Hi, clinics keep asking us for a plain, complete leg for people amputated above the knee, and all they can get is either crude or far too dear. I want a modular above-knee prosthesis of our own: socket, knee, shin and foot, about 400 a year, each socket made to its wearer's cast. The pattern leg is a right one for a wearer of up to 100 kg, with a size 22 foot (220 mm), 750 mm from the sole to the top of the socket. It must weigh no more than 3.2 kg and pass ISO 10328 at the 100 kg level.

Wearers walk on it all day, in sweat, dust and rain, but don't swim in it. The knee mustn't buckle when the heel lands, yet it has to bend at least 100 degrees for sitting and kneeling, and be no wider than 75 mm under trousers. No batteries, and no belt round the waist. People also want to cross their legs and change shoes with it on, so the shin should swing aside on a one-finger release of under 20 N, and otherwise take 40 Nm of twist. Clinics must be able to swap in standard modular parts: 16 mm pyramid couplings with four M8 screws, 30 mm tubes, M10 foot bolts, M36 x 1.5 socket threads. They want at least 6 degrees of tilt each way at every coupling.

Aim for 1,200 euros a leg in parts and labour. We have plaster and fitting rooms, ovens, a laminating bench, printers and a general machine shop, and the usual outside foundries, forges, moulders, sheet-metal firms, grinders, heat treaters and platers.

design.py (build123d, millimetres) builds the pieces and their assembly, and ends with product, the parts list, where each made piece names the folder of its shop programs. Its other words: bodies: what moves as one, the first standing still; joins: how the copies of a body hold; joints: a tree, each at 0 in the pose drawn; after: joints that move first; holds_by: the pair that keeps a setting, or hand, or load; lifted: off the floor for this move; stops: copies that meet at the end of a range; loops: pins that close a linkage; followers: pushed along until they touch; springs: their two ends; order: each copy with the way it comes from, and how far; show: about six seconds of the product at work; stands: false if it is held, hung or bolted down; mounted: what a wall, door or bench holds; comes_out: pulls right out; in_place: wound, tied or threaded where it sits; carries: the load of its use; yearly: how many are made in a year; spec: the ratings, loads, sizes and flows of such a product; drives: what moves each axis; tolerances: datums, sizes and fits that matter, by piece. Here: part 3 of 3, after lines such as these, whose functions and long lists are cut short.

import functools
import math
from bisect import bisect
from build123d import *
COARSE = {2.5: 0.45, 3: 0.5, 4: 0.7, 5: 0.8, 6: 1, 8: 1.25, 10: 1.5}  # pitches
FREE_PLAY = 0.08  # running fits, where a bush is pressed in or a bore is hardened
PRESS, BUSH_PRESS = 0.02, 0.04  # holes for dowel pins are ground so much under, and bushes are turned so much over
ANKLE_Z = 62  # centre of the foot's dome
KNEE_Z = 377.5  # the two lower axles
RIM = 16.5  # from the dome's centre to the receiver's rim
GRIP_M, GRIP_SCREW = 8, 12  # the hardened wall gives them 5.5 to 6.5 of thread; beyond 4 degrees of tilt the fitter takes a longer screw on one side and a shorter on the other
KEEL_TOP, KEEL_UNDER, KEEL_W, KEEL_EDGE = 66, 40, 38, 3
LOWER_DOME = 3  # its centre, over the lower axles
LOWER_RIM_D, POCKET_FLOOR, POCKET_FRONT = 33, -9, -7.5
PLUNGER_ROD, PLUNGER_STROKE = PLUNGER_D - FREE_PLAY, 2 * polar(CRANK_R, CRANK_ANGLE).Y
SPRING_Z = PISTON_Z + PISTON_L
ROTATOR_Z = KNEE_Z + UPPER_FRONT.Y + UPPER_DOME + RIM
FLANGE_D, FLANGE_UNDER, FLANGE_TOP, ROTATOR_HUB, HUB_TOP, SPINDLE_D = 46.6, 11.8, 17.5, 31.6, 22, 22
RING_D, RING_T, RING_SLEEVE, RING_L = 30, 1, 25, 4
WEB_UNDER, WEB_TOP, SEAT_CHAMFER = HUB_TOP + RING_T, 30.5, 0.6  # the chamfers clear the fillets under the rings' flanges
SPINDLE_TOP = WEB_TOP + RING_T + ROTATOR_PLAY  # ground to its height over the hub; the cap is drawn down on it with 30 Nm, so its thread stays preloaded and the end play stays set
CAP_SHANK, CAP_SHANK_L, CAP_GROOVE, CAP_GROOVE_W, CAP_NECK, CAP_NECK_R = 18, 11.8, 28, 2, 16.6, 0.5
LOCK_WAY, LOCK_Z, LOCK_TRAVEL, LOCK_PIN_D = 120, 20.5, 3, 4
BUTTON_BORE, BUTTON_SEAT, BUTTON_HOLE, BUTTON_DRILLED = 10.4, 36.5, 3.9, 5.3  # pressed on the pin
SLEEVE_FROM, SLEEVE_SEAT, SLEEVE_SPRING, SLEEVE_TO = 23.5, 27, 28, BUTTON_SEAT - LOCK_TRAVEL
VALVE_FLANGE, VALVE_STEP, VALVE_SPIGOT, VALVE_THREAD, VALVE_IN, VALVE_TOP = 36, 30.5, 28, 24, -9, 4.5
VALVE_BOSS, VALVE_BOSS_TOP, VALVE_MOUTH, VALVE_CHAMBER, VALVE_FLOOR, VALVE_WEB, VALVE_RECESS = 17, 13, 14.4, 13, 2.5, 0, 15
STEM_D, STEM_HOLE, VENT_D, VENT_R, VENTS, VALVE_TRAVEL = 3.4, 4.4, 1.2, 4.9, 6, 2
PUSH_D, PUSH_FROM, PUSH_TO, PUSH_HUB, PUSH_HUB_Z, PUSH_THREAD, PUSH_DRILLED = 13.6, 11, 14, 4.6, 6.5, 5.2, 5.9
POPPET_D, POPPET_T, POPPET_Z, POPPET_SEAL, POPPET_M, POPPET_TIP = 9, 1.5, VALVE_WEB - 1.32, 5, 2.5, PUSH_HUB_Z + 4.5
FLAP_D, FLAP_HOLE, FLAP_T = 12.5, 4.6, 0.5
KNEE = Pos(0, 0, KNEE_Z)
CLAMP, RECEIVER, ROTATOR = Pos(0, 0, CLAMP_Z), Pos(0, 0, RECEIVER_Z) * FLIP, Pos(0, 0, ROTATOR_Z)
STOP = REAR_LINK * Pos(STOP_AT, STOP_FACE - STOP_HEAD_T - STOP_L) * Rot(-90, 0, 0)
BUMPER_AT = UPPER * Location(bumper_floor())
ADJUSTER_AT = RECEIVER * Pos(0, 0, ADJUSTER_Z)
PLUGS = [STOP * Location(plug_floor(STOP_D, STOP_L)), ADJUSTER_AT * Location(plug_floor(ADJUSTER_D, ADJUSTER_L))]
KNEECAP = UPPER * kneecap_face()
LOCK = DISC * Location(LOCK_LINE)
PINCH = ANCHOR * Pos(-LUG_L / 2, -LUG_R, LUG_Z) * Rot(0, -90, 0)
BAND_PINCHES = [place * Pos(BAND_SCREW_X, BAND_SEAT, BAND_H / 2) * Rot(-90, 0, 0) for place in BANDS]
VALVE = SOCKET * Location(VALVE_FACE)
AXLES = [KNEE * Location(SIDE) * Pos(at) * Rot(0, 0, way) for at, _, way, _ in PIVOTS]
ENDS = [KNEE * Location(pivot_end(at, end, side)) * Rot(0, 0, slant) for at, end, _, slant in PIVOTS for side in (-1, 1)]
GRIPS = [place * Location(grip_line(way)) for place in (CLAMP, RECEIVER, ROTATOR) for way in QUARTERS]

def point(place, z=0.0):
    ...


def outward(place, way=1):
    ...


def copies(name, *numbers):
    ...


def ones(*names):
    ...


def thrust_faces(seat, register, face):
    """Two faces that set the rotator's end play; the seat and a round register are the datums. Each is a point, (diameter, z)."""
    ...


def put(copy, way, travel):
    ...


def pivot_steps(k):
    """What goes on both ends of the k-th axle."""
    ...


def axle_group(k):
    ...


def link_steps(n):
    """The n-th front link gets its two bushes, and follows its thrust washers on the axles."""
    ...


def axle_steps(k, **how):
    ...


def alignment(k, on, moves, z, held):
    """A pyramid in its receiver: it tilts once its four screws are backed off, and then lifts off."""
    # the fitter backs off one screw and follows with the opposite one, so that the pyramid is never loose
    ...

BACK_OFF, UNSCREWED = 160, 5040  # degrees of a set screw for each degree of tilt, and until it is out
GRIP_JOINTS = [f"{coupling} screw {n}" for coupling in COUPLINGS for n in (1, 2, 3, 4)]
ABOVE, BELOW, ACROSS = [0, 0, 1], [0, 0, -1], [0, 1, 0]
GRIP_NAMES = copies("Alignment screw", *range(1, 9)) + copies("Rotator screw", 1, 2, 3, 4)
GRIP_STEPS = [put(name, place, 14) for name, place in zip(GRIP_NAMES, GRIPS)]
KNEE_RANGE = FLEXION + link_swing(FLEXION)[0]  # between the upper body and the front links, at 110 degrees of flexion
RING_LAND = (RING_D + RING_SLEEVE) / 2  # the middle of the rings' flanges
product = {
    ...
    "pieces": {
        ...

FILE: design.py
        "Anchor laminate": {"bought": "acrylic lamination resin, poured in place on carbon braid", "material": "acrylic resin with carbon fibre", "finish": "#c48c6c plastic", "grams": 130},
        "Valve O-ring": {"bought": f"ORING {VALVE_THREAD}x1.5"},
        "Poppet O-ring": {"bought": f"ORING {POPPET_SEAL}x1.5"},
    },
    "tolerances": {
        "Bearing ring": thrust_faces((RING_LAND, RING_T), (RING_SLEEVE + BUSH_PRESS, RING_L / 2), (RING_LAND, 0)),
        "Rotator disc": thrust_faces((RING_LAND, WEB_UNDER), (RING_SLEEVE, (WEB_UNDER + WEB_TOP) / 2), (RING_LAND, WEB_TOP)),
        "Rotator base": thrust_faces((RING_LAND, HUB_TOP), (SPINDLE_D - FREE_PLAY, (HUB_TOP + SPINDLE_TOP) / 2), ((CAP_SHANK + SPINDLE_D) / 2, SPINDLE_TOP)),
    },
    "bodies": {
        "knee base": ones("Lower body", "Plunger guide") + axle_group(0) + copies("Thrust washer", 1, 2) + copies("Rear bush", 1, 2),
        "foot": ones("Keel", "Heel cushion", "Foot cover", "Foot adapter", "Foot washer", "Foot spring washer", "Foot bolt") + copies("Foot dowel", 1, 2),
        "shin": ones("Tube clamp", "Clamp band", "Band screw", "Tube", "Tube receiver", "Spring housing", "Assist spring", "Spring adjuster") + copies("Locking plug", 2) + copies("Clamp band", 2) + copies("Band screw", 2),
        "front links": copies("Front link", 1, 2) + copies("Front bush", 1, 2, 3, 4),
        "rear link": ones("Rear link", "Crank pin", "Stop screw", "Locking plug") + axle_group(2) + axle_group(3),
        "knee top": ones("Upper body", "Bumper", "Kneecap", "Kneecap screw") + axle_group(1) + copies("Thrust washer", 3, 4) + copies("Rear bush", 3, 4),
        "rotator base": ones("Rotator base", "Retaining cap", "Cap O-ring"),
        "plunger": ones("Plunger"),
        "piston": ones("Piston"),
        "socket": ones("Rotator disc", "Socket", "Anchor", "Pinch screw", "Resin dam", "Anchor laminate", "Distal pad", "Valve seat", "Valve O-ring", "Valve body", "Valve flap", "Valve spring",
                       "Lock guide", "Lock spring") + copies("Bearing ring", 1, 2),
        "lock": ones("Lock pin", "Lock finger", "Lock button"),
        "valve button": ones("Valve button", "Valve poppet", "Poppet O-ring"),
        **{joint: [name] for joint, name in zip(GRIP_JOINTS, GRIP_NAMES)},
    },
    "joins": [
        # all set screws, the foot bolt, the kneecap screw, the spring housing, the retaining cap, the lock pin and the valve button go in with thread locker
        ["Foot washer-1", "Keel-1", "glue"], ["Heel cushion-1", "Keel-1", "glue"], ["Foot cover-1", "Keel-1", "overmould"],
        ["Clamp band-1", "Tube clamp-1", "clamp"], ["Tube clamp-1", "Tube-1", "clamp"],
        ["Clamp band-2", "Tube receiver-1", "clamp"], ["Tube receiver-1", "Tube-1", "clamp"],
        *[[f"{inner}-{n}", f"{outer}-1", "press"] for inner, outer in (("Foot dowel", "Foot adapter"), ("Bearing ring", "Rotator disc")) for n in (1, 2)],
        ["Plunger guide-1", "Lower body-1", "press"], ["Crank pin-1", "Rear link-1", "press"], ["Bumper-1", "Upper body-1", "press"],
        *[[f"Front bush-{n}", f"Front link-{2 - n % 2}", "press"] for n in (1, 2, 3, 4)],
        *[[f"Rear bush-{n}", "Lower body-1" if n <= 2 else "Upper body-1", "press"] for n in (1, 2, 3, 4)],
        ["Locking plug-1", "Stop screw-1", "press"], ["Locking plug-2", "Spring adjuster-1", "press"],
        ["Lock guide-1", "Rotator disc-1", "press"], ["Lock button-1", "Lock pin-1", "press"],
        ["Valve seat-1", "Socket-1", "glue"],  # before the laminate, which then closes round it
        *[[copy, "Anchor laminate-1", "glue"] for copy in ones("Socket", "Anchor", "Valve seat", "Resin dam", "Distal pad")],
    ],
    "joints": [
        {**alignment(1, "knee base", "shin", KNEE_Z + LOWER_DOME, "Lower body-1"), "axis": BELOW, "lifted": True},
        {**alignment(0, "shin", "foot", ANKLE_Z, "Foot adapter-1"), "lifted": True},
        alignment(2, "knee top", "rotator base", ROTATOR_Z - RIM, "Upper body-1"),
        *[{"name": joint, "type": "screw", "on": "shin" if k < 8 else "rotator base", "moves": joint, "at": point(place), "axis": outward(place), "pitch": COARSE[GRIP_M], "range": [0, UNSCREWED], "comes_out": True}
          for k, (joint, place) in enumerate(zip(GRIP_JOINTS, GRIPS))],
        {"name": "front link", "type": "hinge", "on": "knee base", "moves": "front links", "at": point(AXLES[0]), "axis": ACROSS},
        {"name": "knee", "type": "hinge", "on": "front links", "moves": "knee top", "at": point(AXLES[1]), "axis": ACROSS, "range": [0, KNEE_RANGE], "holds_by": "load"},
        {"name": "rear link", "type": "hinge", "on": "knee base", "moves": "rear link", "at": point(AXLES[2]), "axis": ACROSS},
        {"name": "plunger", "type": "slide", "on": "knee base", "moves": "plunger", "at": point(KNEE, POCKET_FLOOR), "axis": BELOW, "range": [0, PLUNGER_STROKE]},
        {"name": "piston", "type": "slide", "on": "shin", "moves": "piston", "at": point(RECEIVER, SPRING_Z), "axis": BELOW, "range": [0, PLUNGER_STROKE]},
        {"name": "rotator", "type": "hinge", "on": "rotator base", "moves": "socket", "at": point(ROTATOR, LOCK_Z), "axis": ABOVE, "after": {"lock": LOCK_TRAVEL}},
        {"name": "lock", "type": "slide", "on": "socket", "moves": "lock", "at": point(LOCK, SLEEVE_SPRING), "axis": outward(LOCK, -1), "range": [0, LOCK_TRAVEL]},
        {"name": "valve", "type": "slide", "on": "socket", "moves": "valve button", "at": point(VALVE), "axis": outward(VALVE, -1), "range": [0, VALVE_TRAVEL]},
    ],
    "loops": [{"between": ["rear link", "knee top"], "at": point(AXLES[3]), "axis": ACROSS}],
    "followers": [{"joint": "plunger", "between": ["Plunger-1", "Crank pin-1"], "toward": -1}, {"joint": "piston", "between": ["Piston-1", "Plunger-1"], "toward": -1}],
    "stops": [
        {"joint": "knee", "at": 0, "between": ["Bumper-1", "Stop screw-1"]},
        {"joint": "knee", "at": KNEE_RANGE, "between": ["Upper body-1", "Rear link-1"]},
        {"joint": "lock", "at": 0, "between": ["Lock finger-1", "Rotator disc-1"]},
        {"joint": "lock", "at": LOCK_TRAVEL, "between": ["Lock button-1", "Lock guide-1"]},
        {"joint": "valve", "at": 0, "between": ["Poppet O-ring-1", "Valve body-1"]},
        {"joint": "valve", "at": VALVE_TRAVEL, "between": ["Valve button-1", "Valve body-1"]},
    ],
    "springs": [
        {"copy": "Assist spring-1", "from": ["shin", point(ADJUSTER_AT)], "to": ["piston", point(RECEIVER, SPRING_Z)]},
        {"copy": "Lock spring-1", "from": ["socket", point(LOCK, SLEEVE_SPRING)], "to": ["lock", point(LOCK, BUTTON_SEAT)]},
        {"copy": "Valve spring-1", "from": ["socket", point(VALVE, VALVE_FLOOR + FLAP_T)], "to": ["valve button", point(VALVE, PUSH_FROM)]},
    ],
    "order": [
        {"put": ["Keel-1"]}, put("Foot washer-1", BELOW, 30), put("Heel cushion-1", BELOW, 20), put("Foot cover-1", BELOW, 80),  # the cover isn't pulled on, but foamed round the keel in its mould
        {"group": "adapter", "steps": [{"put": ["Foot adapter-1"]}, put(copies("Foot dowel", 1, 2), BELOW, 25)]},
        put("@adapter", ABOVE, 30), put("Foot spring washer-1", BELOW, 60), put("Foot bolt-1", BELOW, 80),
        put("Tube clamp-1", ABOVE, 30), *GRIP_STEPS[:4], put("Clamp band-1", ABOVE, 30),
        {"group": "tube", "steps": [
            {"put": ["Tube receiver-1"]}, put("Spring housing-1", BELOW, 60), put("Piston-1", BELOW, 105), put("Assist spring-1", BELOW, 95),
            {"group": "adjuster", "steps": [{"put": ["Spring adjuster-1"]}, put("Locking plug-2", PLUGS[1], 5)]},
            put("@adjuster", BELOW, 40), put("Clamp band-2", BELOW, 30), put("Tube-1", BELOW, 105), put("Band screw-2", BAND_PINCHES[1], 25),
        ]},
        put("@tube", ABOVE, 50), put("Band screw-1", BAND_PINCHES[0], 25),
        {"group": "knee", "steps": [
            {"put": ["Lower body-1"]}, put("Rear bush-1", ENDS[4], 10), put("Rear bush-2", ENDS[5], 10), put("Plunger guide-1", ABOVE, 45), put("Plunger-1", ABOVE, 50),
            {"group": "stop", "steps": [{"put": ["Stop screw-1"]}, put("Locking plug-1", PLUGS[0], 5)]},
            {"group": "rear link", "steps": [{"put": ["Rear link-1"]}, put("Crank pin-1", ACROSS, 20), put("@stop", STOP, 20)]},
            put("@rear link", ABOVE, 30), *axle_steps(2, aside={"Plunger-1": [0, 0, -PLUNGER_STROKE]}), *pivot_steps(2),  # without its spring the plunger hangs low
            {"group": "upper body", "steps": [{"put": ["Upper body-1"]}, put("Rear bush-3", ENDS[6], 10), put("Rear bush-4", ENDS[7], 10), put("Bumper-1", BUMPER_AT, 35)]},
            put("@upper body", STOP, 40), *axle_steps(3), *pivot_steps(3), *axle_steps(0), *axle_steps(1),
            *link_steps(1), *link_steps(2), *pivot_steps(0), *pivot_steps(1),
            put("Kneecap-1", KNEECAP, 20), put("Kneecap screw-1", KNEECAP, 20),
        ]},
        put("@knee", ABOVE, 30), *GRIP_STEPS[4:8],
        {"group": "rotator", "steps": [
            {"put": ["Rotator disc-1"]}, put("Bearing ring-1", BELOW, 20), put("Bearing ring-2", ABOVE, 20),
            put("Lock guide-1", LOCK, 10), put("Lock finger-1", BELOW, 20), put("Lock spring-1", LOCK, 20),
            {"group": "button", "steps": [{"put": ["Lock button-1"]}, put("Lock pin-1", outward(LOCK, -1), 20)]},
            put("@button", LOCK, 25), put("Rotator base-1", BELOW, 30),
            {"group": "cap", "steps": [{"put": ["Retaining cap-1"]}, put("Cap O-ring-1", ABOVE, 10)]},
            put("@cap", ABOVE, 25),
        ]},
        put("@rotator", ABOVE, 25), *GRIP_STEPS[8:],
        {"group": "socket", "steps": [
            {"put": ["Socket-1"]}, put("Valve seat-1", VALVE, 15),
            {"group": "anchor", "steps": [{"put": ["Anchor-1"]}, put("Resin dam-1", BELOW, 15)]},  # the foam is stretched over the lug
            put("@anchor", ABOVE, 300), {"put": ["Anchor laminate-1"], "in_place": "poured"}, put("Distal pad-1", ABOVE, 300), put("Valve O-ring-1", VALVE, 15),
        ]},
        put("@socket", ABOVE, 20), put("Pinch screw-1", PINCH, 35),
        {"group": "valve", "steps": [
            {"put": ["Valve poppet-1"]}, put("Poppet O-ring-1", VALVE, 15), put("Valve body-1", VALVE, 20),
            put("Valve flap-1", VALVE, 20), put("Valve spring-1", VALVE, 20), put("Valve button-1", VALVE, 15),
        ]},
        put("@valve", VALVE, 20),
    ],
    "show": [
        {"move": {"knee": 75}, "seconds": 0.8}, {"move": {"knee": 0}, "seconds": 0.7}, {"move": {"knee": KNEE_RANGE}, "seconds": 1.2}, {"move": {"knee": 0}, "seconds": 1},
        {"move": {"lock": LOCK_TRAVEL}, "seconds": 0.3}, {"move": {"rotator": 180}, "seconds": 1}, {"move": {"rotator": 0}, "seconds": 1}, {"move": {"lock": 0}, "seconds": 0.3},
        {"move": {"valve": VALVE_TRAVEL}, "seconds": 0.2}, {"move": {"valve": 0}, "seconds": 0.2},
    ],
    "stands": False,  # it is worn: the thigh holds the socket, and the floor pushes on the sole
    "mounted": ["Socket-1"],  # it isn't bolted down, but held on the thigh by suction
    "drives": [],  # the leg is passive: the thigh swings it, and the spring straightens it
    "carries": [{"on": ["Foot cover-1"], "newtons": 1000, "way": ABOVE}],
    "spec": {
        "size": [None, None, 750], "grams": 2550,
        "loads": [  # a user of 100 kg on the ball of the foot and on its heel
            {"on": "Keel-1", "newtons": 1000, "way": ABOVE, "at": [-95, 0, 10]}, {"on": "Keel-1", "newtons": 1000, "way": ABOVE, "at": [25, 0, KEEL_UNDER]},
        ],
    },
}
